We make science kits for schools and toy shops, and our aviation range has no model that drives.
We want a wooden obstacle avoidance car kit that a child builds and then lets loose on the floor.

1. Volume: 30,000 kits a year.
2. Cost: no more than 2.50 euro ex works, without cells.
3. Look: a swept-wing aircraft, plainly of wood. Finished, it is at most 220 mm wide, 150 mm long and 70 mm high, in any position of its moving parts.
4. Mass: at most 130 g with alkaline cells, so that it does no harm when it falls off a table.
5. Supply: 3 V from standard cells sold in any shop. One alkaline set gives at least 6 hours of driving, and a child changes it without tools.
6. Teaching: the electric circuit is open to view, and anyone can see whether it is on or off.
7. Speed: at least 0.2 m/s on a smooth indoor floor.
8. Obstacles: when it meets a wall or a chair leg, it finds a free way by itself within 3 seconds, with no remote control.
9. Abuse: a hand presses anywhere on the drive or the cells with 30 N and shoves the car along a smooth floor. Nothing breaks or bends.
10. Building: a child of eight finishes it in half an hour with a small cross-head screwdriver, without glue from a bottle or a soldering iron. Fiddly units may come assembled.
11. Safety: EN 71-1 and EN 62115, for ages eight and up.

Our works has injection presses, CNC routers, laser cutters, pad printing, ultrasonic welding and an assembly line. Suppliers within a day's drive do circuit boards, die casting, turned parts, wire forming, cold heading, stamping, rubber, extrusion, thermoforming and packaging, and we import motors and fasteners.

## Design

## What the loads are

Three cases size the car.

- **Free run:** 0.2 m/s on a smooth floor.
- **Blocked:** the car pushes on a wall until something gives way.
- **A hand:** 30 N down, and a shove. With a tyre friction of 0.6, the floor pushes back with 30 × 0.6 = 18 N.

## Turning away without a board

| Option | Running current | Hours on AA cells (about 2 Ah) | Verdict |
|---|---|---|---|
| Two motors, sensor and driver board | Up to 0.4 A | 5 | Misses 6 hours; the second motor and the board strain 2.50 euro |
| Two motors, feelers with switches | Up to 0.4 A | 5 | Misses 6 hours |
| One motor, driving a turret that swivels freely | About 0.24 A | 8 | Chosen |

In the chosen layout an upright shaft drives a small two-wheeled turret under the nose and is also its pivot. On a free run the wheels roll and the turret stands still. At a wall, the shaft's torque carries the turret round until it points along a free path. No wire crosses the swivel, so it needs no stop.

## One tyre must let go first

If both tyres carried the same load, nothing would decide which slips at the wall. So the axle's right bearing is a round hole, and the left one is a slot, open upward by 0.8 mm. The nose then rests on the right bearing, 7.65 mm from the middle, while the tyres' middles are at 11.9 mm. The left tyre keeps (11.9 − 7.65) / 23.8 = 18% of the load, and slips first.

## 31 to 1 in two meshes

A stock 130-size motor runs at about 11,400 rpm on 3 V in a free run. A single spur pair of 28 to 1 with an 8-tooth pinion needs a wheel of 224 teeth. A single-start worm does it with 28 teeth of module 0.6, 18 mm across, and lets the motor lie flat.

Below, a 10-tooth pinion drives an 11-tooth crown gear. The axle turns at 11,400 / 28 × 10 / 11 = 370 rpm, which on 16 mm tyres is 0.31 m/s. A usual 8 to 24 pair here would leave 0.11 m/s.

A worm wheel of 34 teeth would draw only 0.2 A and give 0.26 m/s on 3 V. But speed follows voltage, so below about 2.4 V, from about the middle of the cells' life, it would fall short of 0.2. With 28 teeth the car holds 0.2 down to 2.4 × 28 / 34 = 2.0 V at the motor, and draws 0.2 × 34 / 28 = 0.24 A.

| Axis | Needed, at a friction of 1 | Available |
|---|---|---|
| Drive axle | Skid both tyres under half of 112 g: 0.55 N × 8 mm = 4.4 mN m | 0.7 × 28 × 0.34 × 1.1 = 7.3 mN m rated, before the crown mesh's loss |
| Swivel | Drag the left tyre round the right: 0.10 N × 23.8 mm = 2.4 mN m | 7 mN m rated. Stalled, 33 with a full 3 V at the motor, but 33 × 1.43 / (1.43 + 0.7) = 22 behind a fuse of 0.7 Ω |

The tyres skid before the motor stalls.

## A hand on the nose

The 18 N acts at the floor, 23.3 mm below the top of the turret's spigot. If the upright shaft takes all of that moment, it sees 18 × 23.3 = 419 N mm. A 2 mm wire would reach 534 MPa and bend. At 2.8 mm it is 195 MPa, so the shaft has that size up to the worm wheel and 2 mm above it. The thin part can still see 419 × 7.8 / 14.4 = 227 N mm, or 289 MPa, and drawn C10C yields at about 300. That is too close, so the thick part must go on through the worm wheel.

The worm can't be driven backwards, so a shove loads the crown teeth until the tyres skid: 18 N × 8 mm = 144 N mm, or 31 N at a radius of 4.65 mm. One tooth, 2.15 mm thick and 1.1 mm long, loaded 1.1 mm up, sees about 40 MPa. Acetal stands about 60. If one tooth took it all at its tip, 1.7 mm up, it would see 62, so acetal has no margin left, and a test must confirm what replaces it.

At the rear, 30 N on one cell, 8 mm off the middle line, puts 15 + 30 × 8 / 57.5 = 19.2 N on the nearer wheel, 10 mm outside its bracket's middle: 244 MPa in a 2 mm axle. Shoved sideways, even at a friction of 0.2 for HDPE, it sees 19.2 × (10 + 0.2 × 12.5) = 240 N mm, or 306 MPa, and bends. It must be thicker.

## A wing from one square of plywood

The deck is cut from a 140 mm square standing on its corner, which gives a span of 195 mm with rounded tips. A 160 mm square would pass 220 mm. With a press of 30 N just ahead of the wheel notches, the 49 mm tail sees 23.6 N × 15.5 mm over 51 mm³ = 7 MPa. Three-ply birch stands about 10 even across its face grain.

Two cells end to end across the deck need over 100 mm, and the fins leave 76. So they lie side by side, lengthwise, behind the drive.

The drive unit stands 4 mm right of the middle line. On the line, the motor's end cap would run into the left fin. The turret goes down through a 34 mm hole, with about 0.5 mm to spare round its tyres, and is then moved across.

## A circuit in plain sight

AAA cells hold about 1 Ah, or 4 hours. Two alkaline C cells weigh about 130 g by themselves. AA cells remain.

A knife switch links the cells at the rear of the holder. Its blade, 31.5 mm from pivot to tip, shows on and off across a room. A bronze leaf presses on it when shut. At the front, two brass tags carry the leads, which pass the drive frame's rear post and rise to the motor's tabs.

Just outside the holder, the red lead has a resettable fuse under a sleeve. Without it, a jammed motor would draw about 2 A until someone lifts the blade. The fuse carries 0.5 A, twice the running current, and trips at 1 A. It may have 0.7 Ω at most, which costs 0.24 × 0.7 = 0.17 V. On weak cells a jammed motor may draw less than 1 A and not trip it, which leaves up to 1² × 3 / 2.1 = 1.4 W in the motor. A tripped fuse is hot itself. The safety test must look at the heat of both.

## Pieces

| Pieces | Material | Process, and what it asks |
|---|---|---|
| Deck, 2 fins, 2 axle brackets | Plywood 2.5 mm | Laser: square-ended slots, which a router would leave round |
| Rear axle, drive axle, upright shaft | Steel C10C | Cold heading from wire, knurled under press fits |
| Lower frame, top plate, turret carrier and cover, holder | ABS | Injection moulding: 0.7° draft, 3° where steel slides shut |
| Worm, worm wheel, pinion, crown gear | Acetal | Injection moulding: gates clear of thrust faces |
| 2 rear wheels, 2 sleeves | HDPE | Injection moulding; soft enough to press on by hand |
| 2 wheel hubs | PP | Injection moulding, parted round the drum |
| 2 tyres | Natural rubber | Press moulding |
| Switch blade; contact; 2 lead tags | Steel DC01; phosphor bronze; brass C260 | Stamping |
| 2 foam pads | Adhesive foam | Steel-rule die |

Bought: motor, cells, a black lead, a red one with its fuse, five 2 × 6 and three 2.2 × 8 tapping screws, a washer, two conical springs and four eyelets.

## Works first, then the child

The works presses crown gear, hubs and tyres on the drive axle, and the pinion on the upright shaft. The shaft goes up through the turret and the lower frame, and the worm wheel is pressed on against an anvil under the shaft's head. Then come the drive axle, the cover, the motor and the top plate, which clamps the motor. Silicone grease goes on the swivel, bearings and meshes. The holder arrives with its switch and leads riveted in.

The child threads the brackets on the rear axle, presses on its sleeves and wheels, pushes the brackets into the deck, drives three screws, sticks down the holder, pushes in the fins and twists two leads on the motor's tabs. Cells snap in aslant with the blade raised. Five screws open the drive for service.

## Check against the brief

| Need | Verdict |
|---|---|
| 30,000 a year | Not shown. The processes suit it: moulded, stamped and headed parts; plywood needs no tool. Laser and assembly time per kit must be worked out |
| 2.50 euro | Not costed, which must be done before release, with metal gears; served by one motor, no board, and stock screws, springs and eyelets |
| 220 × 150 × 70 mm | Met: 195 × 132 × 61 with the blade upright. The look is met by a swept plywood wing and fins |
| 130 g | Met by estimate: 100 g, or about 112 g with alkaline cells |
| 3 V, 6 hours, no tools | 3 V and tool-free change met; about 2 / 0.24 = 8 hours, to be tested |
| Open circuit | Met: the leads run in view, and the blade shows on and off |
| 0.2 m/s | Met by calculation on fresh and half-used cells: behind the fuse it is 0.31 × 2.83 / 3 = 0.29 on 3 V, and 0.2 at 2.0 + 0.17 = 2.2 V. Below that it falls short. Whether the cells still give 2.2 V after 6 hours is to be tested |
| Free within 3 s | To be tested |
| 30 N and a shove | Not met with acetal gears: the crown teeth reach their limit at a friction of 0.6 and pass it at 1, where the pinion's teeth pass it too. At 0.6 the deck holds by calculation, but the rear axle bends and the upright shaft has no margin. Top plate and holder are still to be worked out, and the whole tested |
| Half an hour, age eight | One screwdriver, no bottled glue and no iron: met. Time to be tested, above all the force to press on the wheels |
| EN 71-1, EN 62115 | To be tested, also with a short across the bare front eyelets, which bypasses the fuse. If the cells overheat, the eyelets need caps |

Trade-offs that I accept:

- At an abrupt start the turret may swing before the car runs straight.
- The turret's sump clears the floor by 1.2 mm, so carpet is out.

What I don't accept:

- The escape depends on tyre grip and on a greased swivel. On a dusty floor, or dry, the car may circle or take longer. If it then misses 3 s, the tyres or the swivel's bearing must change.
- On a very grippy floor (friction 1) the crown teeth would see at least 67 MPa, which is past acetal's limit. The crown gear must be die-cast zinc, which stands about 200 against 62 / 0.6 = 103 at the tip, and costs a die. Alone it gains nothing: the pinion's teeth, 1.26 mm thick at the root, 3.4 mm wide and loaded 1.2 mm up, see 52 N × 1.2 mm / 0.90 mm³ = 69 MPa on that floor. So the pinion must be metal too. Metal doesn't stretch over a shaft and its knurls as acetal does, so the seats of both gears have to be worked out, and worm wheel and upright shaft for that floor.
The model that follows still has both gears in acetal, and the rear axle and the upright shaft too thin. This holds up its release, and so do the table's open sums and tests, above all three: the heat of a jammed motor and its fuse, a shove, and the speed after 6 hours on one set of cells.

design.py (build123d, millimetres) builds the pieces and their assembly, and ends with product, the parts list, where each made piece names the folder of its shop programs. Its other words: bodies: what moves as one, the first standing still; joins: how the copies of a body hold; joints: a tree, each at 0 in the pose drawn; holds_by: the pair that keeps a setting, or hand, or load; stops: copies that meet at the end of a range; couples: gears, screws, belts and cables; rolls: how it runs on the floor; cables: drawn only; order: each copy with the way it comes from, and how far; show: about six seconds of the product at work; along: threaded on before the wire is fixed; bends: pressed aside as the other moves; yearly: how many are made in a year; spec: the ratings, loads, sizes and flows of such a product; drives: what moves each axis. Part 1 of 2:

FILE: design.py
"""Wooden obstacle avoidance car: a plywood flying wing on a bump-and-go drive. x to the right, y forward, z up."""

import math

from build123d import *


UP = Align.CENTER, Align.CENTER, Align.MIN
DOWN = Align.CENTER, Align.CENTER, Align.MAX
DRAFT = 0.7  # degrees, on mouldings
SHUT_OFF = 3  # degrees, on edges along which the mould's halves slide shut
LEAD_IN = 0.3
ROOT_R = 0.3  # in the corners of moulded pockets

# Wire for the shafts, and what sits on it
WIRE = 2
PRESS = 0.05  # on the plain wire. Every hub sits on a knurl, whose crests make it 0.2; shafts are drawn smooth
PRESS_BORE = WIRE - PRESS
RUN_BORE = WIRE + 0.2
WOOD_BORE = WIRE + 0.4
FLOAT, AXLE_FLOAT = 0.25, 0.15  # end float to each side, of the upright shaft and of the drive axle
JOURNAL, JOURNAL_PLAY = 2.8, 0.15  # the upright shaft below its worm wheel, where it carries the turret in bending
SHAFT_HEAD_D, SHAFT_HEAD_T = 4.2, 0.8  # at its foot: the pinion's stop, and the anvil's seat
THRUST_D, THRUST_T = 3.6, 0.8  # the drive axle's collar: the crown gear's stop, and the left thrust face

# Deck
PLY = 2.5
DECK_Z = 17.5  # underside
DECK_TOP = DECK_Z + PLY
SQUARE = 140
HALF_SPAN = SQUARE / math.sqrt(2)
WING_W = 52
TIP_R, TRAILING_R, TAIL_R, WINDOW_R = 4, 5, 2, 1
WINDOW_RIM = 8
WINDOW_X = 45.5
TAIL_W, TAIL_Y = 49, -24.3
NOTCH_W, NOTCH_Y = 10.3, 1
HOLE_D, HOLE_Y = 34, 58
SLOT_L = 10
TAB_L = SLOT_L + 0.2  # a push fit, which crushes the tab's ends

# Fins: the corners are (y, height over the deck, radius)
FIN_X = 39.25
FIN_CORNERS = [(5, 0, 1.5), (65, 0, 3), (26, 27.3, 2), (0.8, 22.7, 2.5)]
FIN_TABS = [15.5, 40.5]

# Rear axle
BRACKET_X, BRACKET_W, BRACKET_H, BRACKET_R = 18.75, 16, 14, 4
REAR_Y = -14.5
REAR_AXLE_L = 59
SLEEVE_D, SLEEVE_GAP = 6, 0.5
REAR_D, REAR_W, REAR_RIM_D = 25, 5.5, 15.2
REAR_Z = REAR_D / 2
REAR_FACE_X = 31.5
REAR_HUB_D, REAR_HUB_L = 4.6, 7.5
SLEEVE_X = BRACKET_X + PLY / 2 + SLEEVE_GAP
SLEEVE_L = REAR_FACE_X - REAR_HUB_L - SLEEVE_X  # the wheel pushes its sleeve home, and stops on the axle's end
SPOKES, SPOKE_D, SPOKE_DEPTH, SPOKE_ANGLE = 6, 2.1, 1.8, 8

# Foam tape under the holder
PAD_L, PAD_W, PAD_T, PAD_R = 16, 14, 1, 1
PAD_Y = 9

# Gears
MODULE, PRESSURE_ANGLE = 0.6, 20
LEAD = math.pi * MODULE
WORM_D, WORM_L, WORM_THIN = 6.4, 10, 0.16
WORM_U = -3 * LEAD
WORM_VENT_D = 1.3  # the bore steps down to this, and the step stops on the motor's shaft
WORM_EFFICIENCY = 0.34  # lead angle 6.6 degrees, friction 0.2
WHEEL_TEETH, WHEEL_W, WHEEL_THIN, WHEEL_RIM, WHEEL_DISH = 28, 2.2, 0.12, 1.9, 0.6  # more teeth would be too slow on half-used cells
GEAR_HUB_D, WHEEL_HUB_BELOW, WHEEL_HUB_ABOVE = 4.2, 1.6, 3
TURRET_MODULE = 0.8  # at a friction of 0.6 the tyres skid before these teeth yield, when a hand presses the car down and shoves it. At 1, acetal teeth yield first
PINION_TEETH, PINION_W, PINION_SHIFT = 10, 3.4, 0.3
CROWN_TEETH, CROWN_D, CROWN_DISC, CROWN_GRIP = 11, 10.8, 1.1, 5  # the bore grips this far past the teeth's roots
CROWN_FLANKS = [(4.1, 1.6, 0.35, 0.9), (4.6, 2.15, 0.5, 1.7), (5.2, 2.7, 0.5, 1.45)]  # radius, width at the root and at the tip, height
MESH_PLAY = 0.45  # over the pinion's tips. The teeth still run free when axle and shaft have used all their play
CROWN_X = TURRET_MODULE * (PINION_TEETH / 2 + 1 + PINION_SHIFT) + MESH_PLAY  # the plane of the tooth roots

# Motor, 130 size: 20.1 across, 15.1 over the flats, 25.1 long, bosses 6.15, shaft 2 x 11.8
MOTOR_D, MOTOR_FLATS, CAN_L, CAP_L = 20.1, 15.1, 20, 5.1
MOTOR_BOSS_D, FRONT_BOSS_L, REAR_BOSS_L = 6.15, 1.6, 2.1
MOTOR_SHAFT_L, MOTOR_SHAFT_IN = 11.8, 22
CRIMP_W, CRIMP_L, CRIMP_SLIT = 2.4, 2, 0.6  # a lug on each side of the can holds the end cap
TERMINAL_X, TERMINAL_BACK, TERMINAL_W, TERMINAL_H, TERMINAL_T = 4.8, 21, 1.8, 3, 0.3
MOTOR_RPM, MOTOR_RATED, MOTOR_STALL = 11400, 0.0007, 0.0035  # on a free run at 3 V; N m at best efficiency, and stalled

# Drive frame, in its own axes: u along the motor toward the worm, v across, from the upright shaft
UNIT_X, UNIT_Y, UNIT_ANGLE = 4, HOLE_Y, 38  # right of the middle, so that the motor clears the left fin
STANDOFF = 1
UNIT_Z = DECK_TOP + STANDOFF
MOTOR_U = -9.5
MOTOR_V = MODULE * WHEEL_TEETH / 2 + WORM_D / 2 - MODULE
MOTOR_BACK_U = MOTOR_U - CAN_L - CAP_L
WORM_SEAT = MOTOR_U + MOTOR_SHAFT_L - WORM_U
FLOOR, RIM_W, RIM_H = 1.5, 1.1, 2.8
BAY_H = 15.4  # between the bed and the top plate: room for the thickest can of the 130 size
MOTOR_Z = RIM_H + BAY_H / 2
DISC_D = 17
NOSE_U, NOSE_V = 0.8, 15.3
BED_W = 17
POST_FRONT, POST_SIDE, POST_REAR = (-12, 24.5), (0, -12), (-26, -2.5)
POSTS = [POST_FRONT, POST_SIDE, POST_REAR]
POST_D, GUSSET_L = 4.2, 3.8
FOOT_D, FOOT_H, FLANGE_D, FLANGE_H = 6, 3.8, 6.8, 1.3
EAR, EAR_BOSS_D, EAR_H = (4, -21.3), 4.2, 6.3
FEET = [POST_FRONT, POST_REAR, EAR]
BRACE_H, BRACE_L, BRACE_T, BRACE_ANGLE = 4.5, 5.6, 2, -58
CRADLE_T, CRADLE_W, CRADLE_H, NOTCH_D = 1.4, 9.4, 12.5, MOTOR_BOSS_D + 0.15
ROTOR_Z = MOTOR_Z - (NOTCH_D - MOTOR_BOSS_D) / 2  # the motor's bosses lie on the round floors of their notches
CRADLE_BACK_U = MOTOR_BACK_U - 0.2 - CRADLE_T / 2
BED_BACK_U = CRADLE_BACK_U - CRADLE_T / 2 - 0.1
BEARING_D = 4.8
PLATE_Z = RIM_H + BAY_H
CLAMP_U, CLAMP_L, CLAMP_T = -19, 10, 0.8  # a rib under the plate lies across the motor's can
CLAMP_H = PLATE_Z - ROTOR_Z - MOTOR_FLATS / 2
CLAMP_DRAW = 0.2  # the screws on each side of the motor spring the plate this far down to their posts, which clamps the can
PLATE_T, PLATE_RIM_H, PLATE_END_U, PLATE_V = 1.4, 2.7, -27.5, (2, 18.8)
CUP_D, CUP_H, SOCKET_H, HEAD_SEAT = 6.4, 2, 1.6, 1.4
POST_H = PLATE_Z - CUP_H + SOCKET_H
EJECTOR_D, EJECTOR_MARKS = 3, [(-25, 15.5), (-4, 12), (-11.5, 5.2), (0.3, 4.2), (0, -5.3)]
SPRUE_BOSS, SPRUE_BOSS_D = (-11.3, 13.3), 3.2

# Tapping screws: 2 x 6 in the drive unit, and 2.2 x 8 up through the deck into its feet
SCREW_D, SCREW_L, SCREW_HEAD_D, SCREW_HEAD_H = 2, 6, 3.8, 1.66
DECK_SCREW = 2.2, 8, 4.2, 1.83
FOOT_PILOT_D, DECK_CLEAR_D = 1.8, 2.6
PILOT_D, CLEAR_D, COUNTERBORE_D = 1.6, 2.2, 4.2

# Turret, from the middle of its axle
TYRE_D, TYRE_W, TYRE_SIDE, TYRE_RIBS, TYRE_STRETCH = 16, 5.4, 1.1, 48, 0.4
AXLE_Z = TYRE_D / 2
DRIVE_AXLE_L = 29.4
TYRE_X, TYRE_EDGE = 9.2, 0.4
HUB_GAP = 0.5  # the hubs are pressed flush with the axle's ends, and stay clear of the walls
DRUM_D, HUB_D, HUB_WALL = 11, 4.8, 1
KEYS, KEY_W, KEY_H = 6, 1, 0.6  # ribs on the drum that drive the tyre
BOX_X, BOX_Y, BOX_H, BOX_WALL, BOX_R = 16.4, 14.4, 7.8, 1.1, 2.5
THRUST_X = BOX_X / 2 - BOX_WALL - AXLE_FLOAT
NECK_D, NECK_TOP = 6.6, UNIT_Z - AXLE_Z
NECK_RIB_L, NECK_RIB_T = 17, 1.5  # the ribs reach out over the walls
SPIGOT_D, SPIGOT_H = 4.8, 2.3
TRAY_D, TRAY_W, TRAY_Z, TRAY_RIM_H = 26, 17, -6.3, 2.8
TRAY_RIB_L = 1.6
TURRET_SCREW_Y, TURRET_SEAT, TURRET_BOSS_D, TURRET_BOSS_H = 9.3, 1.5, 4.4, 6.3
COLLAR_D, COLLAR_H = 6.8, 1.2
SUMP_R, SUMP_W, SUMP_X = CROWN_D / 2 + 0.3, 3.4, CROWN_X - 0.2
AXLE_LIFT = 0.8  # the left bearing is a slot, open upward, so the nose rests on the right one
SHAFT_Z = AXLE_Z + BOX_H - BOX_WALL - FLOAT - PINION_W
SHAFT_L = UNIT_Z + PLATE_Z + PLATE_T + 0.2 - SHAFT_Z
JOURNAL_L = UNIT_Z + MOTOR_Z - WHEEL_HUB_BELOW - SHAFT_Z  # from the foot to the shoulder that stops the worm wheel

# Holder for two AA cells (IEC R6, 14.5 x 50.5 at most), from the middle of its underside
CELL_D, CELL_L, CELL_X = 14.3, 50.3, 8
HOLDER_L, HOLDER_W, HOLDER_H, HOLDER_Y = 58, 33, 14, 7
HOLDER_Z = DECK_TOP + PAD_T
HOLDER_WALL, HOLDER_FLOOR, HOLDER_R = 1.2, 1, 3.5
CELL_Z = HOLDER_FLOOR + CELL_D / 2
CLIP_R = HOLDER_W / 2 - HOLDER_WALL - CELL_X
CLIP_L, CLIP_Y, CLIP_ANGLE, CLIP_WINDOW_W = 14, 13.5, 42, 3.8
DIVIDER_T, DIVIDER_H = 1.3, 8  # it rises past the cells' axes, so a cell must spring its clips by 0.8 to pass
FIXING_D, FIXING_PITCH = 3.7, 37
LAND_D, LAND_T = 4.6, 1.35  # the seats under the eyelets
RECESS_D, RECESS = 6, 0.3
LEAD_D, LEAD_HOLE_D, STRANDS_D = 1.3, 1.6, 0.8
EYELET_D, EYELET_WALL, EYELET_HEAD_D, EYELET_HEAD_T, EYELET_STAR_D = 2.5, 0.3, 3.8, 0.4, 4.8
EYELET_HOLE = EYELET_D + 0.1
BLADE_L, BLADE_W, BLADE_T, BLADE_ANGLE = 28.5, 6, 0.5, 37
BEAD_L, BEAD_W, BEAD_H, BEAD_X = 17, 2, 0.3, 14
WASHER_D, WASHER_BORE, WASHER_T = 6, 2.7, 0.5  # ISO 7089 M2.5
SWITCH_STACK = BLADE_T + WASHER_T
NEST_PLAY = 0.1  # round the contact's foot and the tags' tails, which the holder keeps from turning
CONTACT_T, CONTACT_R, CONTACT_SLIT, CONTACT_CORNER_R = 0.3, 0.6, 0.6, 0.25
FOOT_LOW, TOE_X = HOLDER_FLOOR + NEST_PLAY - CELL_Z, NEST_PLAY + 0.1 - CLIP_R  # from the contact's eyelet
LEAF_W, LEAF_ROOT, LEAF_TOP, HEAD_W = 3.6, -4.5, 3.4, 6  # the leaf springs from the foot and rises beside the eyelet
ARM_L, ARM_ANGLE = 0.7, 10  # the knee stands 0.45 into the blade's way, and presses with 0.8 N
LIP_L, LIP_ANGLE = 1.4, 45  # the lip flares past the blade's face, and leads it in
BACKSTOP_GAP, BACKSTOP_W, BACKSTOP_T, BACKSTOP_H = 1, 3, 1, 10  # it catches the leaf before this takes a set
TAG_D, TAG_T, TAG_TAIL_W, TAG_NECK_R, TAG_EYE_D = 6, 0.3, 2.8, 0.8, 1.1
BARRIER_T, BARRIER_L, BARRIER_H = 0.8, 1.6, 4.5
LEAD_X, LEAD_Z = (BARRIER_T + TAG_TAIL_W) / 2 + NEST_PLAY, HOLDER_FLOOR + TAG_TAIL_W / 2 + NEST_PLAY
TAG_L = math.hypot(CELL_X - LEAD_X, CELL_Z - LEAD_Z)
TAG_ANGLE = math.degrees(math.atan2(CELL_Z - LEAD_Z, CELL_X - LEAD_X))
# The stock conical battery spring, whose eye is riveted under the eyelet's head: 1.7 N a mm, and 4.6 N on the cell
SPRING_WIRE, SPRING_FREE = 0.5, 6
SPRING_EYE_R, SPRING_SMALL_R, SPRING_LARGE_R, SPRING_COILS = (EYELET_HOLE + SPRING_WIRE) / 2, 2.25, 3.3, 2
SPRING_L = HOLDER_L - 2 * LAND_T - SWITCH_STACK - TAG_T - EYELET_HEAD_T - CELL_L
# The right lands stand higher, so that both eyelets of a wall have the same grip and both springs the same room
CONTACT_LAND, TAG_LAND = SWITCH_STACK - SPRING_WIRE - CONTACT_T, SPRING_WIRE
BLADE_SHUT = math.degrees(math.asin((BLADE_W + LAND_D) / 2 / (2 * CELL_X)))
BLADE_BACK = 180 - math.degrees(math.asin(BLADE_W / 2 / CLIP_R))


def lean(height, draft=DRAFT):
    """What the draft adds to a wall over this height."""
    return height * math.tan(math.radians(draft))


def at_angle(radius, degrees):
    return radius * math.cos(math.radians(degrees)), radius * math.sin(math.radians(degrees))


def land(side, end):
    """How far the seat of an eyelet in the holder's front (1) or rear (-1) wall is raised."""
    return (TAG_LAND if end > 0 else CONTACT_LAND) * (side > 0)


def corner(sketch, x, y):
    return sketch.vertices().sort_by_distance((x, y, 0))[0]


def bore_profile(d, z0, z1, lead=LEAD_IN):
    """Half the section of a bore along z, with a lead-in at each end."""
    r = d / 2
    with BuildSketch(Plane.XZ) as profile:
        Polygon((0, z0), (r + lead, z0), (r, z0 + lead), (r, z1 - lead), (r + lead, z1), (0, z1), align=None)
    return profile.sketch


def hole(d, mouth, end, draft=False):
    """The room of a hole along z, with a lead-in at its mouth."""
    r, depth = d / 2, end - mouth
    with BuildPart() as room:
        with BuildSketch(Plane.XZ):
            Polygon((0, mouth), (r + LEAD_IN, mouth), (r, mouth + math.copysign(LEAD_IN, depth)), (r - lean(abs(depth)) * draft, end), (0, end), align=None)
        revolve(axis=Axis.Z)
    return room.part


def pocket_room(outline, floor, depth):
    """The room of a moulded pocket, rounded along its floor."""
    with BuildPart() as room:
        extrude(Pos(0, 0, floor) * outline, depth, dir=(0, 0, 1))
        fillet(room.edges().group_by(Axis.Z)[0], ROOT_R)
    return room.part


def gear_outline(module, teeth, thin=0, shift=0):
    """Involute teeth, thinned for backlash, with one tooth on +x."""
    pitch = module * teeth / 2
    base, flank = pitch * math.cos(math.radians(PRESSURE_ANGLE)), pitch + shift * module
    tip, root = flank + module, flank - 1.25 * module
    start = max(base, root)
    thick = module * (math.pi / 2 + 2 * shift * math.tan(math.radians(PRESSURE_ANGLE))) - thin

    def involute(r):
        angle = math.acos(base / r)
        return math.tan(angle) - angle

    def half(r):
        return math.degrees(thick / (2 * pitch) + involute(pitch) - involute(max(r, base)))

    with BuildSketch() as outline:
        with BuildLine():
            for k in range(teeth):
                middle = 360 * k / teeth
                for side in (-1, 1):
                    ThreePointArc(*(at_angle(r, middle + side * half(r)) for r in (start, flank, tip)))
                    if start > root:
                        Line(*(at_angle(r, middle + side * half(r)) for r in (root, start)))
                ThreePointArc(*(at_angle(tip, middle + side * half(tip)) for side in (-1, 0, 1)))
                ThreePointArc(*(at_angle(root, middle + a) for a in (half(root), 180 / teeth, 360 / teeth - half(root))))
        make_face()
    return outline.sketch


# Plywood


def make_deck():
    step, rim = WING_W / math.sqrt(2), WINDOW_RIM * math.sqrt(2)
    trailing = HALF_SPAN - 2 * step  # x + y along the right wing's trailing edge
    root = TAIL_W / 2 + NOTCH_W
    with BuildPart() as deck:
        with BuildSketch() as plan:
            Polygon((0, TAIL_Y), (TAIL_W / 2, TAIL_Y), (TAIL_W / 2, NOTCH_Y), (root, NOTCH_Y), (root, trailing - root),
                    (HALF_SPAN - step, -step), (HALF_SPAN, 0), (0, HALF_SPAN), align=None)
            fillet(corner(plan, HALF_SPAN, 0), TIP_R)
            fillet(corner(plan, HALF_SPAN - step, -step), TRAILING_R)
            fillet(corner(plan, TAIL_W / 2, TAIL_Y), TAIL_R)
            with BuildSketch(mode=Mode.SUBTRACT) as window:
                Polygon((WINDOW_X, trailing + rim - WINDOW_X), (HALF_SPAN - step, rim - step), (HALF_SPAN - rim, 0),
                        (WINDOW_X, HALF_SPAN - rim - WINDOW_X), align=None)
                fillet(window.vertices(), WINDOW_R)
            with Locations((BRACKET_X, REAR_Y), *((FIN_X, y) for y in FIN_TABS)):
                Rectangle(PLY, SLOT_L, mode=Mode.SUBTRACT)
            mirror(about=Plane.YZ)
            fillet(corner(plan, 0, HALF_SPAN), TIP_R)
            with Locations((0, HOLE_Y)):
                Circle(HOLE_D / 2, mode=Mode.SUBTRACT)
            with Locations(Location((UNIT_X, UNIT_Y), UNIT_ANGLE)), Locations(*FEET):
                Circle(DECK_CLEAR_D / 2, mode=Mode.SUBTRACT)
        extrude(amount=PLY)
    return deck.part


def make_fin():
    with BuildPart() as fin:
        with BuildSketch() as side:
            Polygon(*((y, z) for y, z, _ in FIN_CORNERS), align=None)
            for y, z, radius in FIN_CORNERS:
                fillet(corner(side, y, z), radius)
            with Locations(*((y, -PLY / 2) for y in FIN_TABS)):
                Rectangle(TAB_L, PLY)
            chamfer(side.vertices().group_by(Axis.Y)[0], LEAD_IN)
        extrude(amount=PLY)
    return fin.part


def make_axle_bracket():
    with BuildPart() as bracket:
        with BuildSketch() as side:
            Rectangle(BRACKET_W, BRACKET_H, align=(Align.CENTER, Align.MAX))
            fillet(side.vertices().group_by(Axis.Y)[0], BRACKET_R)
            Rectangle(TAB_L, PLY, align=(Align.CENTER, Align.MIN))
            chamfer(side.vertices().group_by(Axis.Y)[-1], LEAD_IN)
            with Locations((0, REAR_Z - DECK_Z)):
                Circle(WOOD_BORE / 2, mode=Mode.SUBTRACT)
        extrude(amount=PLY)
    return bracket.part


def make_foam_pad():
    with BuildPart() as pad:
        with BuildSketch():
            RectangleRounded(PAD_L, PAD_W, PAD_R)
        extrude(amount=PAD_T)
    return pad.part


# Shafts and rear wheels


def shaft_profile(length, steps=()):
    """Half the section of a shaft, as (radius, z). Its ends are chamfered; steps: (diameter, from, to) of what is thicker than the wire."""
    r = WIRE / 2
    thick = [(d / 2, z) for d, *ends in steps for z in ends]
    foot = [(r - LEAD_IN, 0), (r, LEAD_IN), *((r, z) for _, z in thick[:1])] if not thick or thick[0][1] else []
    return [(0, 0), *foot, *thick, *((r, z) for _, z in thick[-1:]), (r, length - LEAD_IN), (r - LEAD_IN, length), (0, length)]


COLLAR_Z = DRIVE_AXLE_L / 2 - THRUST_X
REAR_AXLE = shaft_profile(REAR_AXLE_L)
DRIVE_AXLE = shaft_profile(DRIVE_AXLE_L, [(THRUST_D, COLLAR_Z, COLLAR_Z + THRUST_T)])
UPRIGHT_SHAFT = shaft_profile(SHAFT_L, [(SHAFT_HEAD_D, 0, SHAFT_HEAD_T), (JOURNAL, SHAFT_HEAD_T, JOURNAL_L)])


def wire_shaft(profile):
    with BuildPart() as shaft:
        with BuildSketch(Plane.XZ):
            Polygon(*profile, align=None)
        revolve(axis=Axis.Z)
    return shaft.part


def make_rear_axle():
    return wire_shaft(REAR_AXLE)


def make_drive_axle():
    return wire_shaft(DRIVE_AXLE)


def make_upright_shaft():
    return wire_shaft(UPRIGHT_SHAFT)


def make_axle_sleeve():
    with BuildPart() as sleeve:
        Cylinder(SLEEVE_D / 2, SLEEVE_L, align=UP)
        revolve(bore_profile(PRESS_BORE, 0, SLEEVE_L), Axis.Z, mode=Mode.SUBTRACT)
    return sleeve.part


def make_rear_wheel():
    """z = 0 is the plane of the spokes, and +z points outward."""
    outer, inner, back, hub_end = REAR_D / 2, REAR_RIM_D / 2, SPOKE_DEPTH - REAR_W, SPOKE_DEPTH - REAR_HUB_L
    bore_end = REAR_AXLE_L / 2 - REAR_FACE_X + SPOKE_DEPTH
    with BuildPart() as wheel:
        with BuildSketch(Plane.XZ) as rim:
            Polygon((inner + lean(-back), back), (outer - lean(-back), back), (outer, 0), (outer, SPOKE_DEPTH),
                    (inner, SPOKE_DEPTH), (inner, 0), align=None)
            fillet(rim.vertices().group_by(Axis.Y)[-1], 1.5)
            fillet(rim.vertices().group_by(Axis.Y)[0], 0.8)
        revolve(axis=Axis.Z)
        with BuildSketch(Plane.XZ) as hub:
            Polygon((0, hub_end), (REAR_HUB_D / 2 - lean(-hub_end), hub_end), (REAR_HUB_D / 2, 0), (REAR_HUB_D / 2, 1.3), (0, 1.3), align=None)
            fillet(corner(hub, REAR_HUB_D / 2, 1.3), 0.8)
        revolve(axis=Axis.Z)
        with PolarLocations((inner + REAR_HUB_D / 2) / 2, SPOKES):
            Cylinder(SPOKE_D / 2, inner - REAR_HUB_D / 2 + 2.6, rotation=(0, 90, 0))
        add(hole(PRESS_BORE, hub_end, bore_end), mode=Mode.SUBTRACT)
    return wheel.part


# Gears


def make_worm():
    """Single start, right-handed."""
    slope, pitch = math.tan(math.radians(PRESSURE_ANGLE)), WORM_D / 2 - MODULE
    root, beyond = pitch - 1.25 * MODULE, WORM_D / 2 + 0.05

    def half_gap(r):
        return (LEAD / 2 + WORM_THIN) / 2 + (r - pitch) * slope

    with BuildPart() as groove:
        with BuildLine() as turn:
            Helix(LEAD, LEAD, pitch)
        with BuildSketch(Plane.XZ):
            Polygon((root, -half_gap(root)), (beyond, -half_gap(beyond)), (beyond, half_gap(beyond)), (root, half_gap(root)), align=None)
        sweep(path=turn.line, is_frenet=True)
    with BuildPart() as worm:
        Cylinder(WORM_D / 2, WORM_L, align=UP, rotation=(0, 0, 90))
        for k in range(-1, math.ceil(WORM_L / LEAD) + 1):
            with Locations((0, 0, k * LEAD)):
                add(groove.part, mode=Mode.SUBTRACT)
        Cylinder(PRESS_BORE / 2, WORM_SEAT, align=UP, mode=Mode.SUBTRACT)
        Cylinder(WORM_VENT_D / 2, WORM_L, align=UP, mode=Mode.SUBTRACT)
        rims = worm.edges().filter_by(GeomType.CIRCLE).filter_by(lambda e: e.radius < WIRE / 2).group_by(Axis.Z)
        chamfer(rims[0] + rims[-1], 0.2)
    return worm.part


def make_worm_wheel():
    """z = 0 is the middle of the teeth."""
    teeth = gear_outline(MODULE, WHEEL_TEETH, WHEEL_THIN)
    with BuildPart() as wheel:
        extrude(teeth, WHEEL_W / 2, both=True)
        with Locations((0, 0, WHEEL_W / 2)):
            Cylinder(MODULE * WHEEL_TEETH / 2 - WHEEL_RIM, WHEEL_DISH, align=DOWN, mode=Mode.SUBTRACT)
        with Locations((0, 0, -WHEEL_HUB_BELOW)):
            Cylinder(GEAR_HUB_D / 2, WHEEL_HUB_BELOW + WHEEL_HUB_ABOVE, align=UP)
        web = wheel.edges().filter_by_position(Axis.Z, -WHEEL_W / 2, WHEEL_W / 2 - WHEEL_DISH / 2)
        fillet(web.filter_by(lambda e: e.is_closed), ROOT_R)
        revolve(bore_profile(PRESS_BORE, -WHEEL_HUB_BELOW, WHEEL_HUB_ABOVE, 0.2), Axis.Z, mode=Mode.SUBTRACT)
    return wheel.part


def make_pinion():
    """It is pressed down the shaft until the shaft's head lies in its recess."""
    teeth = gear_outline(TURRET_MODULE, PINION_TEETH, shift=PINION_SHIFT)
    with BuildPart() as pinion:
        extrude(teeth, PINION_W, dir=(0, 0, 1))
        Cylinder(SHAFT_HEAD_D / 2 + 0.1, SHAFT_HEAD_T, align=UP, mode=Mode.SUBTRACT)
        revolve(bore_profile(JOURNAL - PRESS, SHAFT_HEAD_T, PINION_W), Axis.Z, mode=Mode.SUBTRACT)
    return pinion.part


def make_crown_gear():
    """The teeth stand on z = 0. The hub reaches from the turret's right wall to the axle's collar, so its length sets the end float."""
    back, nose, hub, rim = THRUST_X - CROWN_X, CROWN_X + THRUST_X - THRUST_T, THRUST_D / 2, CROWN_D / 2
    with BuildPart() as tooth:
        for radius, root, tip, height in CROWN_FLANKS:
            with BuildSketch(Plane.YZ.offset(radius)):
                Polygon((-root / 2, 0), (root / 2, 0), (tip / 2, height), (-tip / 2, height), align=None)
        loft(ruled=True)
    with BuildPart() as crown:
        with BuildSketch(Plane.XZ) as section:
            Polygon((0, -back), (hub, -back), (rim, -CROWN_DISC), (rim, 0), (hub + lean(nose), 0), (hub, nose), (0, nose), align=None)
            fillet(corner(section, hub + lean(nose), 0), 2 * ROOT_R)
        revolve(axis=Axis.Z)
        with PolarLocations(0, CROWN_TEETH):
            add(tooth.part)
        add(hole(PRESS_BORE, -back, CROWN_GRIP), mode=Mode.SUBTRACT)
        add(hole(RUN_BORE, nose, CROWN_GRIP, draft=True), mode=Mode.SUBTRACT)
    return crown.part


# Drive frame


def make_lower_frame():
    bearing_h = MOTOR_Z - WHEEL_HUB_BELOW - FLOAT
    reach = Vector(EAR) - Vector(POST_SIDE)
    with BuildSketch() as plan:
        Circle(DISC_D / 2)
        Polygon((NOSE_U, MOTOR_V - BED_W / 2), (NOSE_U, NOSE_V), (POST_FRONT[0] + 2, POST_FRONT[1] + 1.5), (POST_FRONT[0] - 2.5, POST_FRONT[1]),
                (POST_FRONT[0] - 2.5, MOTOR_V + BED_W / 2), (BED_BACK_U, MOTOR_V + BED_W / 2), (BED_BACK_U, MOTOR_V - BED_W / 2), align=None)
        for u, v in (POST_SIDE, POST_REAR):
            with Locations((u, v)):
                Rectangle(FOOT_D - 0.4, MOTOR_V - v - BED_W / 2 + 1, align=(Align.CENTER, Align.MIN))
        SlotCenterPoint((Vector(EAR) + Vector(POST_SIDE)) / 2, EAR, FOOT_D - 0.4)
    with BuildSketch() as pocket:
        offset(plan.sketch, -RIM_W, kind=Kind.INTERSECTION)
        # Two ribs are left standing under the motor's lower flat
        with Locations((POST_FRONT[0] - 2.5 + RIM_W / 2, MOTOR_V), (POST_REAR[0], MOTOR_V)):
            Rectangle(RIM_W, 2 * BED_W, mode=Mode.SUBTRACT)
    with BuildPart() as frame:
        extrude(plan.sketch, RIM_H)
        extrude(Pos(0, 0, FLOOR) * pocket.sketch, RIM_H, dir=(0, 0, 1), mode=Mode.SUBTRACT)
        # A notched wall for each of the motor's bosses
        with BuildSketch():
            with Locations((MOTOR_U + CRADLE_T / 2, MOTOR_V), (CRADLE_BACK_U, MOTOR_V)):
                Rectangle(CRADLE_T, CRADLE_W)
        extrude(amount=CRADLE_H, taper=DRAFT)
        with BuildSketch(Plane.YZ.offset(BED_BACK_U)):
            with Locations((MOTOR_V, MOTOR_Z + MOTOR_BOSS_D / 2)):
                SlotCenterToCenter(MOTOR_BOSS_D, NOTCH_D, rotation=90)
            with Locations((MOTOR_V, CRADLE_H)):
                Trapezoid(NOTCH_D + 2 * LEAD_IN, 2 * LEAD_IN, 60, rotation=180, align=(Align.CENTER, Align.MIN))
        extrude(amount=MOTOR_U + CRADLE_T - BED_BACK_U, mode=Mode.SUBTRACT)
        # Bearing of the upright shaft, ribbed to the rim. Taller ribs brace the side post and the front post
        Cone(BEARING_D / 2, BEARING_D / 2 - lean(bearing_h), bearing_h, align=UP)
        Cone(SPIGOT_D / 2 + RIM_W, SPIGOT_D / 2 + RIM_W - lean(FOOT_H), FOOT_H, align=UP)
        with PolarLocations(DISC_D / 4, 4):
            Box(DISC_D / 2 - RIM_W, RIM_W, RIM_H, align=UP)
        with BuildSketch():
            Rectangle(RIM_W + 0.1, -POST_SIDE[1], align=(Align.CENTER, Align.MAX))
        extrude(amount=BRACE_H, taper=DRAFT)
        with BuildSketch():
            with Locations((MOTOR_U + CRADLE_T / 2, MOTOR_V)):
                Rectangle(CRADLE_T, POST_FRONT[1] - MOTOR_V - 0.5, align=(Align.CENTER, Align.MIN))
        extrude(amount=BRACE_H, taper=DRAFT)
        with BuildSketch():
            with Locations(Location(POST_FRONT, BRACE_ANGLE)):
                Rectangle(BRACE_L, BRACE_T, align=(Align.MIN, Align.CENTER))
        extrude(amount=BRACE_H + 0.5, taper=DRAFT)
        # Posts, feet and the mounting ear, and gussets at the side post and the front post
        with Locations(*POSTS):
            Cone(POST_D / 2 + lean(POST_H), POST_D / 2, POST_H, align=UP)
        chamfer(frame.edges().group_by(Axis.Z)[-1], LEAD_IN)
        with Locations(*FEET):
            Cone(FOOT_D / 2 - lean(STANDOFF), FOOT_D / 2, STANDOFF, align=DOWN)
            Cone(FOOT_D / 2, FOOT_D / 2 - lean(FOOT_H), FOOT_H, align=UP)
            Cone(FLANGE_D / 2, FLANGE_D / 2 - lean(FLANGE_H), FLANGE_H, align=UP)
        with Locations(EAR):
            Cone(EAR_BOSS_D / 2 + lean(EAR_H), EAR_BOSS_D / 2, EAR_H, align=UP)
        for post, way, top in ((POST_SIDE, reach, MOTOR_Z), (POST_FRONT, Vector(0, -GUSSET_L), PLATE_Z - CUP_H)):
            for z, length, thick in ((FLOOR, way.length, RIM_W + 2 * lean(top)), (top, POST_D / 2 - 0.2, RIM_W)):
                with BuildSketch(Plane((*post, z), x_dir=way, z_dir=(0, 0, 1))):
                    Rectangle(length, thick, align=(Align.MIN, Align.CENTER))
            loft(ruled=True)
        # Bores: pilot holes from above and from below, and the seat of the turret's neck
        with Locations(*POSTS):
            add(hole(PILOT_D + 0.1, POST_H, POST_H - SCREW_L, draft=True), mode=Mode.SUBTRACT)
            add(hole(FOOT_PILOT_D, -STANDOFF, POST_H - SCREW_L, draft=True), mode=Mode.SUBTRACT)
        with Locations(EAR):
            add(hole(FOOT_PILOT_D, -STANDOFF, EAR_H - 1, draft=True), mode=Mode.SUBTRACT)
            add(hole(FOOT_PILOT_D, EAR_H, EAR_H - 1), mode=Mode.SUBTRACT)
        revolve(bore_profile(JOURNAL + JOURNAL_PLAY, SPIGOT_H + 0.2, bearing_h + LEAD_IN), Axis.Z, mode=Mode.SUBTRACT)
        add(hole(SPIGOT_D + 0.2, 0, SPIGOT_H + 0.2), mode=Mode.SUBTRACT)
    return frame.part


def make_top_plate():
    """z = 0 is the underside, whose rib presses the motor into its notches."""
    bearing_h = PLATE_Z - MOTOR_Z - WHEEL_HUB_ABOVE - FLOAT
    low, high = PLATE_V

    def outline(inset, end):
        with BuildSketch() as sketch:
            Circle(DISC_D / 2 - inset)
            Polygon((NOSE_U - inset, low + inset), (NOSE_U - inset, NOSE_V - inset), (MOTOR_U - inset, NOSE_V - inset),
                    (MOTOR_U - inset, high - inset), (end, high - inset), (end, low + inset), align=None)
            fillet(corner(sketch, inset - DISC_D / 2, low + inset), 3 + inset)
        return sketch.sketch

    plan, pocket = outline(0, PLATE_END_U), outline(RIM_W, PLATE_END_U - RIM_W)
    with BuildPart() as plate:
        extrude(plan, PLATE_RIM_H)
        with BuildSketch():
            with Locations(*POSTS):
                Circle(CUP_D / 2)
            with Locations(POST_FRONT):
                Rectangle(CUP_D, POST_FRONT[1] - high + RIM_W, align=(Align.CENTER, Align.MAX))
            with Locations(POST_REAR):
                Rectangle(CUP_D, low - POST_REAR[1] + RIM_W, align=(Align.CENTER, Align.MIN))
            with Locations(POST_SIDE):
                Rectangle(CUP_D - 1, -POST_SIDE[1] - DISC_D / 2 + RIM_W, align=(Align.CENTER, Align.MIN))
        extrude(amount=PLATE_RIM_H)
        add(pocket_room(pocket, PLATE_T, PLATE_RIM_H), mode=Mode.SUBTRACT)
        with BuildSketch(Plane.XY.offset(PLATE_T)):
            with Locations((POST_FRONT[0], high)):
                Rectangle(CUP_D - 2 * RIM_W, POST_FRONT[1] - high, align=(Align.CENTER, Align.MIN))
            with Locations((POST_REAR[0], low)):
                Rectangle(CUP_D - 2 * RIM_W, low - POST_REAR[1], align=(Align.CENTER, Align.MAX))
            with Locations(*POSTS):
                Circle(CUP_D / 2, mode=Mode.SUBTRACT)
        extrude(amount=PLATE_RIM_H, mode=Mode.SUBTRACT)
        with Locations(*((u, v, PLATE_T) for u, v in EJECTOR_MARKS)):
            Cylinder(EJECTOR_D / 2, 0.3, align=DOWN, mode=Mode.SUBTRACT)
        with Locations((*SPRUE_BOSS, PLATE_T)):
            Cylinder(SPRUE_BOSS_D / 2, PLATE_RIM_H - PLATE_T, align=UP)
            Cylinder(SPRUE_BOSS_D / 2 - 0.9, PLATE_RIM_H, align=UP, mode=Mode.SUBTRACT)
        with Locations((CLAMP_U, MOTOR_V)):
            Box(CLAMP_T, CLAMP_L, CLAMP_H, align=DOWN)
        # Upper bearing of the upright shaft
        Cone(BEARING_D / 2, BEARING_D / 2 + lean(bearing_h), bearing_h, align=DOWN)
        fillet(plate.edges(Select.LAST).group_by(Axis.Z)[-1], ROOT_R)
        revolve(bore_profile(RUN_BORE, -bearing_h, PLATE_T + LEAD_IN), Axis.Z, mode=Mode.SUBTRACT)
        # Cups that go over the posts, and seats for the screws
        with Locations(*POSTS):
            Cylinder(CUP_D / 2 - 0.1, CUP_H, align=DOWN)
            Cylinder(CLEAR_D / 2, 2 * PLATE_RIM_H, mode=Mode.SUBTRACT)
            add(hole(POST_D + 0.2, -CUP_H, SOCKET_H - CUP_H), mode=Mode.SUBTRACT)
            with Locations((0, 0, HEAD_SEAT)):
                Cylinder(COUNTERBORE_D / 2, PLATE_RIM_H, align=UP, mode=Mode.SUBTRACT)
        with Locations(POST_FRONT, POST_REAR):
            add(hole(POST_D + 0.2, -CUP_H, SOCKET_H + CLAMP_DRAW - CUP_H), mode=Mode.SUBTRACT)
    return plate.part




def axle_way():
    """The right bearing, beside the crown gear, is round. The left one lets its wheel rise."""
    with BuildPart() as way:
        Cylinder(RUN_BORE / 2, 2 * BOX_X, rotation=(0, 90, 0))
        with BuildSketch(Plane.YZ):
            SlotCenterPoint((0, AXLE_LIFT / 2), (0, AXLE_LIFT), RUN_BORE)
        extrude(amount=-BOX_X)
    return way.part


def make_turret_carrier():
    with BuildPart() as room:
        with BuildSketch():
            Rectangle(BOX_X - 2 * BOX_WALL, BOX_Y - 2 * BOX_WALL)
        extrude(amount=BOX_H - BOX_WALL, taper=DRAFT)
        fillet(room.edges().group_by(Axis.Z)[-1].filter_by(Axis.X), BOX_R - BOX_WALL)
    with BuildPart() as carrier:
        with BuildSketch():
            Rectangle(BOX_X, BOX_Y)
        extrude(amount=BOX_H, taper=DRAFT)
        fillet(carrier.edges().group_by(Axis.Z)[-1].filter_by(Axis.X), BOX_R)
        # The neck's shoulder carries the car's nose, and its spigot turns in the frame
        Cone(NECK_D / 2 + lean(NECK_TOP), NECK_D / 2, NECK_TOP, align=UP)
        Cone(SPIGOT_D / 2 + lean(NECK_TOP), SPIGOT_D / 2 - lean(SPIGOT_H), NECK_TOP + SPIGOT_H, align=UP)
        chamfer(carrier.edges().group_by(Axis.Z)[-1], LEAD_IN)
        for angle in (45, -45):
            for z, length, thick in ((BOX_H - BOX_WALL, NECK_RIB_L, NECK_RIB_T), (NECK_TOP - 0.5, NECK_D - 0.4, NECK_RIB_T - 0.2)):
                with BuildSketch(Plane.XY.offset(z)):
                    Rectangle(length, thick, rotation=angle)
            loft(ruled=True)
        with BuildSketch():
            SlotCenterToCenter(2 * TURRET_SCREW_Y, TURRET_BOSS_D, rotation=90)
        extrude(amount=TURRET_BOSS_H, taper=DRAFT)
        add(room.part, mode=Mode.SUBTRACT)
        revolve(bore_profile(JOURNAL + JOURNAL_PLAY, BOX_H - BOX_WALL, NECK_TOP + SPIGOT_H + LEAD_IN), Axis.Z, mode=Mode.SUBTRACT)
        with GridLocations(0, 2 * TURRET_SCREW_Y, 1, 2):
            add(hole(PILOT_D + 0.1, 0, SCREW_L - TURRET_SEAT + 0.7, draft=True), mode=Mode.SUBTRACT)
        add(axle_way(), mode=Mode.SUBTRACT)
    return carrier.part


def make_turret_cover():
    depth, floor_z = -TRAY_Z, TRAY_Z + BOX_WALL
    inside_x, inside_y = BOX_X - 2 * BOX_WALL, BOX_Y - 2 * BOX_WALL
    with BuildSketch() as dish:
        Circle(TRAY_D / 2 - RIM_W)
    with BuildPart() as cover:
        with BuildSketch(Plane.XY.offset(TRAY_Z)):
            Circle(TRAY_D / 2)
            Rectangle(TRAY_W, TRAY_D + 1, mode=Mode.INTERSECT)
        extrude(amount=TRAY_RIM_H)
        add(pocket_room(dish.sketch, floor_z, TRAY_RIM_H), mode=Mode.SUBTRACT)
        with BuildSketch(Plane.XY.offset(TRAY_Z)):
            Rectangle(BOX_X + 2 * lean(depth), BOX_Y + 2 * lean(depth))
        extrude(amount=depth, taper=DRAFT)
        # Gussets carry the side walls on into the tray
        for x in (-BOX_X / 2 + 0.1, BOX_X / 2 - BOX_WALL - 0.1):
            for z, reach, less in ((floor_z - 0.1, TRAY_RIB_L, 0), (-0.1, 0.1, lean(depth))):
                with BuildSketch(Plane.XY.offset(z)):
                    with Locations((x + BOX_WALL / 2, 0)):
                        Rectangle(BOX_WALL - 2 * less, BOX_Y + 2 * reach)
            loft(ruled=True)
        with BuildSketch(Plane.XY.offset(TRAY_Z)):
            SlotCenterToCenter(2 * TURRET_SCREW_Y, COLLAR_D, rotation=90)
        extrude(amount=depth + COLLAR_H, taper=DRAFT)
        with BuildSketch():
            Rectangle(inside_x, inside_y)
        extrude(amount=floor_z, taper=DRAFT, mode=Mode.SUBTRACT)
        fillet(cover.faces().sort_by_distance((0, 0, floor_z))[0].edges(), ROOT_R)
        # A sump keeps the floor clear of the crown gear
        with BuildSketch(Plane.YZ.offset(SUMP_X)):
            Circle(SUMP_R + BOX_WALL)
            with Locations((0, TRAY_Z + BOX_WALL / 2)):
                Rectangle(BOX_Y, depth, align=(Align.CENTER, Align.MAX), mode=Mode.INTERSECT)
        extrude(amount=SUMP_W / 2 + BOX_WALL, both=True)
        with Locations((SUMP_X, 0, 0)):
            Cylinder(SUMP_R, SUMP_W, rotation=(0, 90, 0), mode=Mode.SUBTRACT)
        # Collars go round the carrier's bosses and locate it
        with BuildSketch():
            SlotCenterToCenter(2 * TURRET_SCREW_Y, TURRET_BOSS_D + 0.2, rotation=90)
            Rectangle(BOX_X, BOX_Y + 0.6)
        extrude(amount=COLLAR_H, taper=-10, mode=Mode.SUBTRACT)
        add(axle_way(), mode=Mode.SUBTRACT)
        with Locations((0, TURRET_SCREW_Y, TRAY_Z), (0, -TURRET_SCREW_Y, TRAY_Z)):
            Cylinder(CLEAR_D / 2, depth, align=UP, mode=Mode.SUBTRACT)
            Cone(COUNTERBORE_D / 2, COUNTERBORE_D / 2 - lean(depth - TURRET_SEAT), depth - TURRET_SEAT, align=UP, mode=Mode.SUBTRACT)
    return cover.part


def drum_keys():
    with BuildSketch() as keys:
        with PolarLocations(DRUM_D / 2, KEYS, start_angle=180 / KEYS):
            RectangleRounded(2 * KEY_H, KEY_W, 0.3)
    return keys.sketch


def make_wheel_hub():
    """z = 0 is the tyre's inner face."""
    start, end, drum = BOX_X / 2 + HUB_GAP - TYRE_X, DRIVE_AXLE_L / 2 - TYRE_X, TYRE_W - TYRE_SIDE
    boss, rim = HUB_D / 2, DRUM_D / 2
    with BuildPart() as hub:
        with BuildSketch(Plane.XZ) as section:
            Polygon((0, start), (boss - 0.3, start), (boss - 0.2, drum - HUB_WALL), (rim - HUB_WALL - 0.1, drum - HUB_WALL), (rim - HUB_WALL, 0),
                    (rim, 0), (rim, drum), (boss, drum), (boss, end), (0, end), align=None)
            chamfer(corner(section, rim, drum), LEAD_IN)
        revolve(axis=Axis.Z)
        extrude(drum_keys(), drum - LEAD_IN)
        revolve(bore_profile(PRESS_BORE, start, end + LEAD_IN), Axis.Z, mode=Mode.SUBTRACT)
    return hub.part


def make_tyre():
    with BuildPart() as tyre:
        Cylinder(TYRE_D / 2, TYRE_W, align=UP)
        chamfer(tyre.edges().filter_by(GeomType.CIRCLE), TYRE_EDGE)
        with PolarLocations(TYRE_D / 2 + 0.05, TYRE_RIBS, start_angle=180 / TYRE_RIBS):
            Cylinder(0.27, TYRE_W, align=UP, mode=Mode.SUBTRACT)
        Cylinder((DRUM_D - TYRE_STRETCH) / 2, TYRE_W - TYRE_SIDE, align=UP, mode=Mode.SUBTRACT)
        extrude(drum_keys(), TYRE_W - TYRE_SIDE, mode=Mode.SUBTRACT)
        Cylinder(HUB_D / 2, TYRE_W, align=UP, mode=Mode.SUBTRACT)
        with Locations((0, 0, TYRE_W + 0.1)):
            for radius in (3.8, 5.4):
                Torus(radius, 0.28, mode=Mode.SUBTRACT)
    return tyre.part

# Cell holder and knife switch


def make_holder():
    half, top = HOLDER_W / 2, HOLDER_H - HOLDER_FLOOR
    with BuildPart() as end_wall:
        with BuildSketch(Plane.XZ) as outline:
            Polygon((lean(CELL_Z) - half, 0), (half - lean(CELL_Z), 0), (half, CELL_Z), (half - lean(HOLDER_H - CELL_Z), HOLDER_H),
                    (lean(HOLDER_H - CELL_Z) - half, HOLDER_H), (-half, CELL_Z), align=None)
            fillet(outline.vertices().group_by(Axis.Y)[-1], HOLDER_R)
            fillet(outline.vertices().group_by(Axis.Y)[0], 0.6)
        extrude(amount=HOLDER_L / 2, both=True)
    with BuildPart() as clip:
        with BuildSketch(Plane.XZ) as arc:
            with Locations((CELL_X, CELL_Z)):
                Circle(CLIP_R + HOLDER_WALL)
                Circle(CLIP_R, mode=Mode.SUBTRACT)
                Polygon((0, 0), (half, 0), at_angle(half, CLIP_ANGLE), align=None, mode=Mode.INTERSECT)
        extrude(amount=CLIP_L / 2, both=True)
        with BuildSketch(Plane.YZ.offset(CELL_X)) as side:
            with Locations((0, CELL_Z)):
                Trapezoid(CLIP_L, at_angle(CLIP_R + HOLDER_WALL, CLIP_ANGLE)[1], 90 - SHUT_OFF, align=(Align.CENTER, Align.MIN))
            fillet(side.vertices().group_by(Axis.Y)[-1], 1.8)
        extrude(amount=half, mode=Mode.INTERSECT)
    with BuildPart() as window:
        for z in (0, CELL_Z):
            with BuildSketch(Plane.XY.offset(z)):
                with Locations((CELL_X + CLIP_R + lean(CELL_Z - z), 0)):
                    Rectangle(CLIP_WINDOW_W - lean(z) - lean(z, SHUT_OFF), CLIP_L + 2 * lean(CELL_Z - z, SHUT_OFF), align=(Align.MAX, Align.CENTER))
        loft(ruled=True)
    with BuildPart() as holder:
        add(end_wall.part)
        with BuildSketch(Plane.XY.offset(HOLDER_FLOOR)):
            Rectangle(2 * (CELL_X + CLIP_R - lean(CELL_D / 2)), HOLDER_L - 2 * LAND_T)
        extrude(amount=top, taper=-DRAFT, mode=Mode.SUBTRACT)
        with BuildSketch(Plane.XY.offset(CELL_Z)):
            Rectangle(HOLDER_W + 1, HOLDER_L - 2 * LAND_T + 2 * lean(CELL_D / 2))
        extrude(amount=top, taper=-DRAFT, mode=Mode.SUBTRACT)
        # Clips over the cells, each with a window under it
        for turn in (0, 180):
            with Locations(Rot(0, 0, turn)), GridLocations(0, 2 * CLIP_Y, 1, 2):
                add(clip.part)
                add(window.part, mode=Mode.SUBTRACT)
        # The divider holds each cell under its clips
        with BuildSketch(Plane.XY.offset(HOLDER_FLOOR)):
            Rectangle(DIVIDER_T, FIXING_PITCH - FIXING_D - 2)
        extrude(amount=DIVIDER_H, taper=DRAFT)
        # The contact slides down between the rear wall and this backstop, and stands on the floor
        with BuildSketch(Plane.XY.offset(HOLDER_FLOOR)):
            with Locations((CELL_X + CLIP_R + 0.3, LAND_T + BACKSTOP_GAP - HOLDER_L / 2)):
                Rectangle(BACKSTOP_W + 0.3, BACKSTOP_T + 2 * lean(BACKSTOP_H), align=(Align.MAX, Align.MIN))
        extrude(amount=BACKSTOP_H, taper=DRAFT)
        # A barrier between the two lead tags, which would short the cells if they met. Their tails lie between it and the floor
        with BuildSketch(Plane.XY.offset(HOLDER_FLOOR)):
            with Locations((0, HOLDER_L / 2 - LAND_T + 0.3)):
                Rectangle(BARRIER_T, BARRIER_L, align=(Align.CENTER, Align.MAX))
        extrude(amount=BARRIER_H, taper=DRAFT)
        with GridLocations(0, FIXING_PITCH, 1, 2):
            Cylinder(FIXING_D / 2, HOLDER_FLOOR, align=UP, mode=Mode.SUBTRACT)
        # End walls: a land inside and a recess outside for each eyelet. The switch contact and its land stop the blade
        for way in (-1, 1):
            face = Plane((0, way * HOLDER_L / 2, 0), x_dir=(way, 0, 0), z_dir=(0, -way, 0))
            for x in (-CELL_X, CELL_X):
                height = LAND_T + land(x, way)
                with BuildSketch(face * Location((way * x, CELL_Z, height), (-DRAFT, 0, 0))):
                    Circle(LAND_D / 2)
                    Trapezoid(LAND_D + 2 * lean(CELL_Z), CELL_Z - HOLDER_FLOOR / 2, 90 - DRAFT, align=(Align.CENTER, Align.MAX))
                extrude(amount=HOLDER_WALL / 2 - height)
            with BuildSketch(face):
                with Locations((-CELL_X, CELL_Z), (CELL_X, CELL_Z)):
                    Circle(RECESS_D / 2)
                with Locations((0, CELL_Z)):
                    SlotOverall(7.5, 1, rotation=90)
            extrude(amount=RECESS, mode=Mode.SUBTRACT)
            with BuildSketch(face):
                with Locations((-CELL_X, CELL_Z), (CELL_X, CELL_Z)):
                    Circle(EYELET_HOLE / 2)
                if way > 0:
                    with Locations((-LEAD_X, LEAD_Z), (LEAD_X, LEAD_Z)):
                        Circle(LEAD_HOLE_D / 2)
            extrude(amount=2 * LAND_T, mode=Mode.SUBTRACT)
    return holder.part


def make_switch_blade():
    with BuildPart() as blade:
        with BuildSketch():
            SlotCenterPoint((BLADE_L / 2, 0), (BLADE_L, 0), BLADE_W)
            Circle(EYELET_HOLE / 2, mode=Mode.SUBTRACT)
        extrude(amount=BLADE_T)
        # The bead stiffens the blade
        for z, mode in ((BLADE_T, Mode.ADD), (0, Mode.SUBTRACT)):
            with BuildSketch(Plane.XY.offset(z)):
                with Locations((BEAD_X, 0)):
                    SlotOverall(BEAD_L + 2 * BEAD_H, BEAD_W + 2 * BEAD_H)
            extrude(amount=BEAD_H, taper=45, mode=mode)
    return blade.part


def make_switch_contact():
    """The eyelet holds a tongue on the foot. The leaf rises from the same foot, further from the blade's pivot, and its head reaches back over the eyelet."""
    tongue, slit = LAND_D / 2, LAND_D / 2 + CONTACT_SLIT
    back = -slit - LEAF_W
    with BuildPart() as contact:
        with BuildSketch() as flat:
            Polygon((TOE_X, FOOT_LOW), (tongue, FOOT_LOW), (tongue, 0), (-tongue, 0), (-tongue, LEAF_ROOT), (-slit, LEAF_ROOT), (-slit, slit),
                    (back + HEAD_W, slit), (back + HEAD_W, LEAF_TOP), (back, LEAF_TOP), (back, LEAF_ROOT), (TOE_X, LEAF_ROOT), align=None)
            fillet([corner(flat, *at) for at in ((-tongue, LEAF_ROOT), (-slit, LEAF_ROOT), (-slit, slit), (back, LEAF_ROOT))], CONTACT_CORNER_R)
            Circle(tongue)
            Circle(EYELET_HOLE / 2, mode=Mode.SUBTRACT)
        extrude(amount=CONTACT_T)
        # The head leans toward the wall, and past its knee a flared lip leads the blade in
        end = contact.faces().sort_by(Axis.Y)[-1]
        for way, angle, length in ((-1, ARM_ANGLE, ARM_L), (1, LIP_ANGLE, LIP_L)):
            across = Vector(way, 0, 0)
            bend = Axis(end.center() + across.cross(end.normal_at()) * (CONTACT_R + CONTACT_T / 2), across)
            revolve(end, bend, angle)
            end = end.rotate(bend, angle)
            extrude(end, length)
            end = end.translate(end.normal_at() * length)
    return contact.part


def make_lead_tag():
    with BuildPart() as tag:
        with BuildSketch() as outline:
            Circle(TAG_D / 2)
            SlotCenterPoint((TAG_L / 2, 0), (TAG_L, 0), TAG_TAIL_W)
            fillet([corner(outline, TAG_D / 2, side * TAG_TAIL_W / 2) for side in (-1, 1)], TAG_NECK_R)
            Circle(EYELET_HOLE / 2, mode=Mode.SUBTRACT)
            with Locations((TAG_L, 0)):
                Circle(TAG_EYE_D / 2, mode=Mode.SUBTRACT)
        extrude(amount=TAG_T)
    return tag.part


# Bought parts


def make_cell_spring():
    """As the cell squeezes it. The eye lies on z = 0, and the wire leaves it flat, from under the eyelet's head, before it rises."""
    low, high = SPRING_WIRE / 2, SPRING_L - SPRING_WIRE / 2
    # Each stretch ends at: degrees, radius, height. The last curls in on the cell's pole, and still lets the eyelet's head through
    knots = [(0, SPRING_EYE_R, low), (240, SPRING_EYE_R, low), (360, SPRING_SMALL_R, low),
             (360 + 360 * SPRING_COILS, SPRING_LARGE_R, high), (630 + 360 * SPRING_COILS, SPRING_SMALL_R, high)]
    points = [(*at_angle(SPRING_EYE_R, 0), low)]
    for (a0, r0, z0), (a1, r1, z1) in zip(knots, knots[1:]):
        for angle in range(a0 + 30, a1 + 1, 30):
            part = (angle - a0) / (a1 - a0)
            points.append((*at_angle(r0 + part * (r1 - r0), angle), z0 + part * (z1 - z0)))
    with BuildPart() as spring:
        with BuildLine() as wire:
            Spline(*points)
        with BuildSketch(Plane(wire.line @ 0, z_dir=wire.line % 0)):
            Circle(SPRING_WIRE / 2)
        sweep(path=wire.line, is_frenet=True)
    return spring.part


def star_eyelet(grip):
    """The head bears on z = 0, and six petals are curled back under the grip."""
    curl = (EYELET_STAR_D - EYELET_D) / 2 + EYELET_WALL
    with BuildPart() as eyelet:
        with BuildSketch(Plane.XZ):
            with Locations((EYELET_STAR_D / 2 - curl / 2, -grip)):
                Circle(curl / 2)
                Rectangle(2 * curl, curl, align=(Align.CENTER, Align.MIN), mode=Mode.SUBTRACT)
        revolve(axis=Axis.Z)
        with PolarLocations(EYELET_STAR_D / 2, 6):
            Cylinder(0.55, 2 * (grip + curl), mode=Mode.SUBTRACT)
        Cylinder(EYELET_D / 2, grip, align=DOWN)
        Cylinder(EYELET_HEAD_D / 2, EYELET_HEAD_T, align=UP)
        Cylinder(EYELET_D / 2 - EYELET_WALL + 0.01, 2 * (grip + curl), mode=Mode.SUBTRACT)
    return eyelet.part


def make_lead_eyelet():
    return star_eyelet(LAND_T - RECESS + TAG_T + SPRING_WIRE)


def make_switch_eyelet():
    return star_eyelet(LAND_T - RECESS + SWITCH_STACK)


def make_pivot_washer():
    with BuildPart() as washer:
        Cylinder(WASHER_D / 2, WASHER_T, align=UP)
        Cylinder(WASHER_BORE / 2, WASHER_T, align=UP, mode=Mode.SUBTRACT)
    return washer.part


def make_cell():
    with BuildPart() as cell:
        Cylinder(CELL_D / 2, CELL_L - 1.2, align=UP)
        fillet(cell.edges().filter_by(GeomType.CIRCLE), 0.5)
        Cylinder(2.55, CELL_L, align=UP)
    return cell.part


def tapping_screw(d, length, head_d, head_h):
    with BuildPart() as screw:
        with BuildSketch(Plane.XZ) as section:
            Polygon((0, -length), (0.2, -length), (d / 2, 0.8 * d - length), (d / 2, 0), (head_d / 2, 0), (head_d / 2, head_h), (0, head_h), align=None)
            fillet(corner(section, head_d / 2, head_h), 0.7)
        revolve(axis=Axis.Z)
        with Locations((0, 0, head_h)):
            for angle in (0, 90):
                Box(2.2, 0.5, 0.9, rotation=(0, 0, angle), align=DOWN, mode=Mode.SUBTRACT)
    return screw.part


def make_screw():
    return tapping_screw(SCREW_D, SCREW_L, SCREW_HEAD_D, SCREW_HEAD_H)


def make_deck_screw():
    return tapping_screw(*DECK_SCREW)


def motor_outline(z, less=0):
    with BuildSketch(Plane.XY.offset(z)) as outline:
        Circle(MOTOR_D / 2 - less)
        Rectangle(MOTOR_D + 1, MOTOR_FLATS - 2 * less, mode=Mode.INTERSECT)
    return outline.sketch


def make_motor_can():
    """The front is on z = 0, and the flats face y."""
    with BuildPart() as can:
        extrude(motor_outline(0), -CAN_L)
        fillet(can.faces().sort_by(Axis.Z)[-1].edges(), 0.9)
        Cylinder(MOTOR_BOSS_D / 2, FRONT_BOSS_L, align=UP)
        with Locations((0, 0, -CAN_L)), GridLocations(MOTOR_D, CRIMP_W + CRIMP_SLIT, 2, 2):
            Box(1.4, CRIMP_SLIT, CRIMP_L, align=UP, mode=Mode.SUBTRACT)
        with Locations((0, 0, -CAN_L)), GridLocations(MOTOR_D, 0, 2, 1):
            Box(0.6, CRIMP_W + CRIMP_SLIT, CRIMP_L, align=UP, mode=Mode.SUBTRACT)
        Cylinder(WIRE / 2 + 0.02, 2 * CAN_L, mode=Mode.SUBTRACT)
    return can.part


def make_motor_cap():
    with BuildPart() as cap:
        extrude(motor_outline(-CAN_L, 0.3), -CAP_L)
        fillet(cap.faces().sort_by(Axis.Z)[0].edges(), 1.8)
        with Locations((0, 0, -CAN_L - CAP_L)):
            Cylinder(MOTOR_BOSS_D / 2, REAR_BOSS_L, align=DOWN)
        with Locations((0, 0, -CAN_L)):
            Cylinder(WIRE / 2 + 0.02, CAP_L - 1, align=DOWN, mode=Mode.SUBTRACT)
    return cap.part


def make_motor_tab():
    with BuildPart() as tab:
        with BuildSketch():
            Rectangle(TERMINAL_W, TERMINAL_H - TERMINAL_W / 2, align=(Align.CENTER, Align.MIN))
            with Locations((0, TERMINAL_H - TERMINAL_W / 2)):
                Circle(TERMINAL_W / 2)
                Circle(0.45, mode=Mode.SUBTRACT)
        extrude(amount=TERMINAL_T / 2, both=True)
    return tab.part


def make_motor_shaft():
    with BuildPart() as shaft:
        with Locations((0, 0, -MOTOR_SHAFT_IN)):
            Cylinder(WIRE / 2, MOTOR_SHAFT_IN + MOTOR_SHAFT_L, align=UP)
        chamfer(shaft.edges().group_by(Axis.Z)[-1], 0.2)
    return shaft.part


# Places

UNIT = Location((UNIT_X, UNIT_Y, UNIT_Z), (0, 0, UNIT_ANGLE))
MOTOR = UNIT * Plane((MOTOR_U, MOTOR_V, ROTOR_Z), x_dir=(0, 1, 0), z_dir=(1, 0, 0)).location
TURRET = Pos(UNIT_X, UNIT_Y, AXLE_Z)
REAR = Pos(0, REAR_Y, REAR_Z)
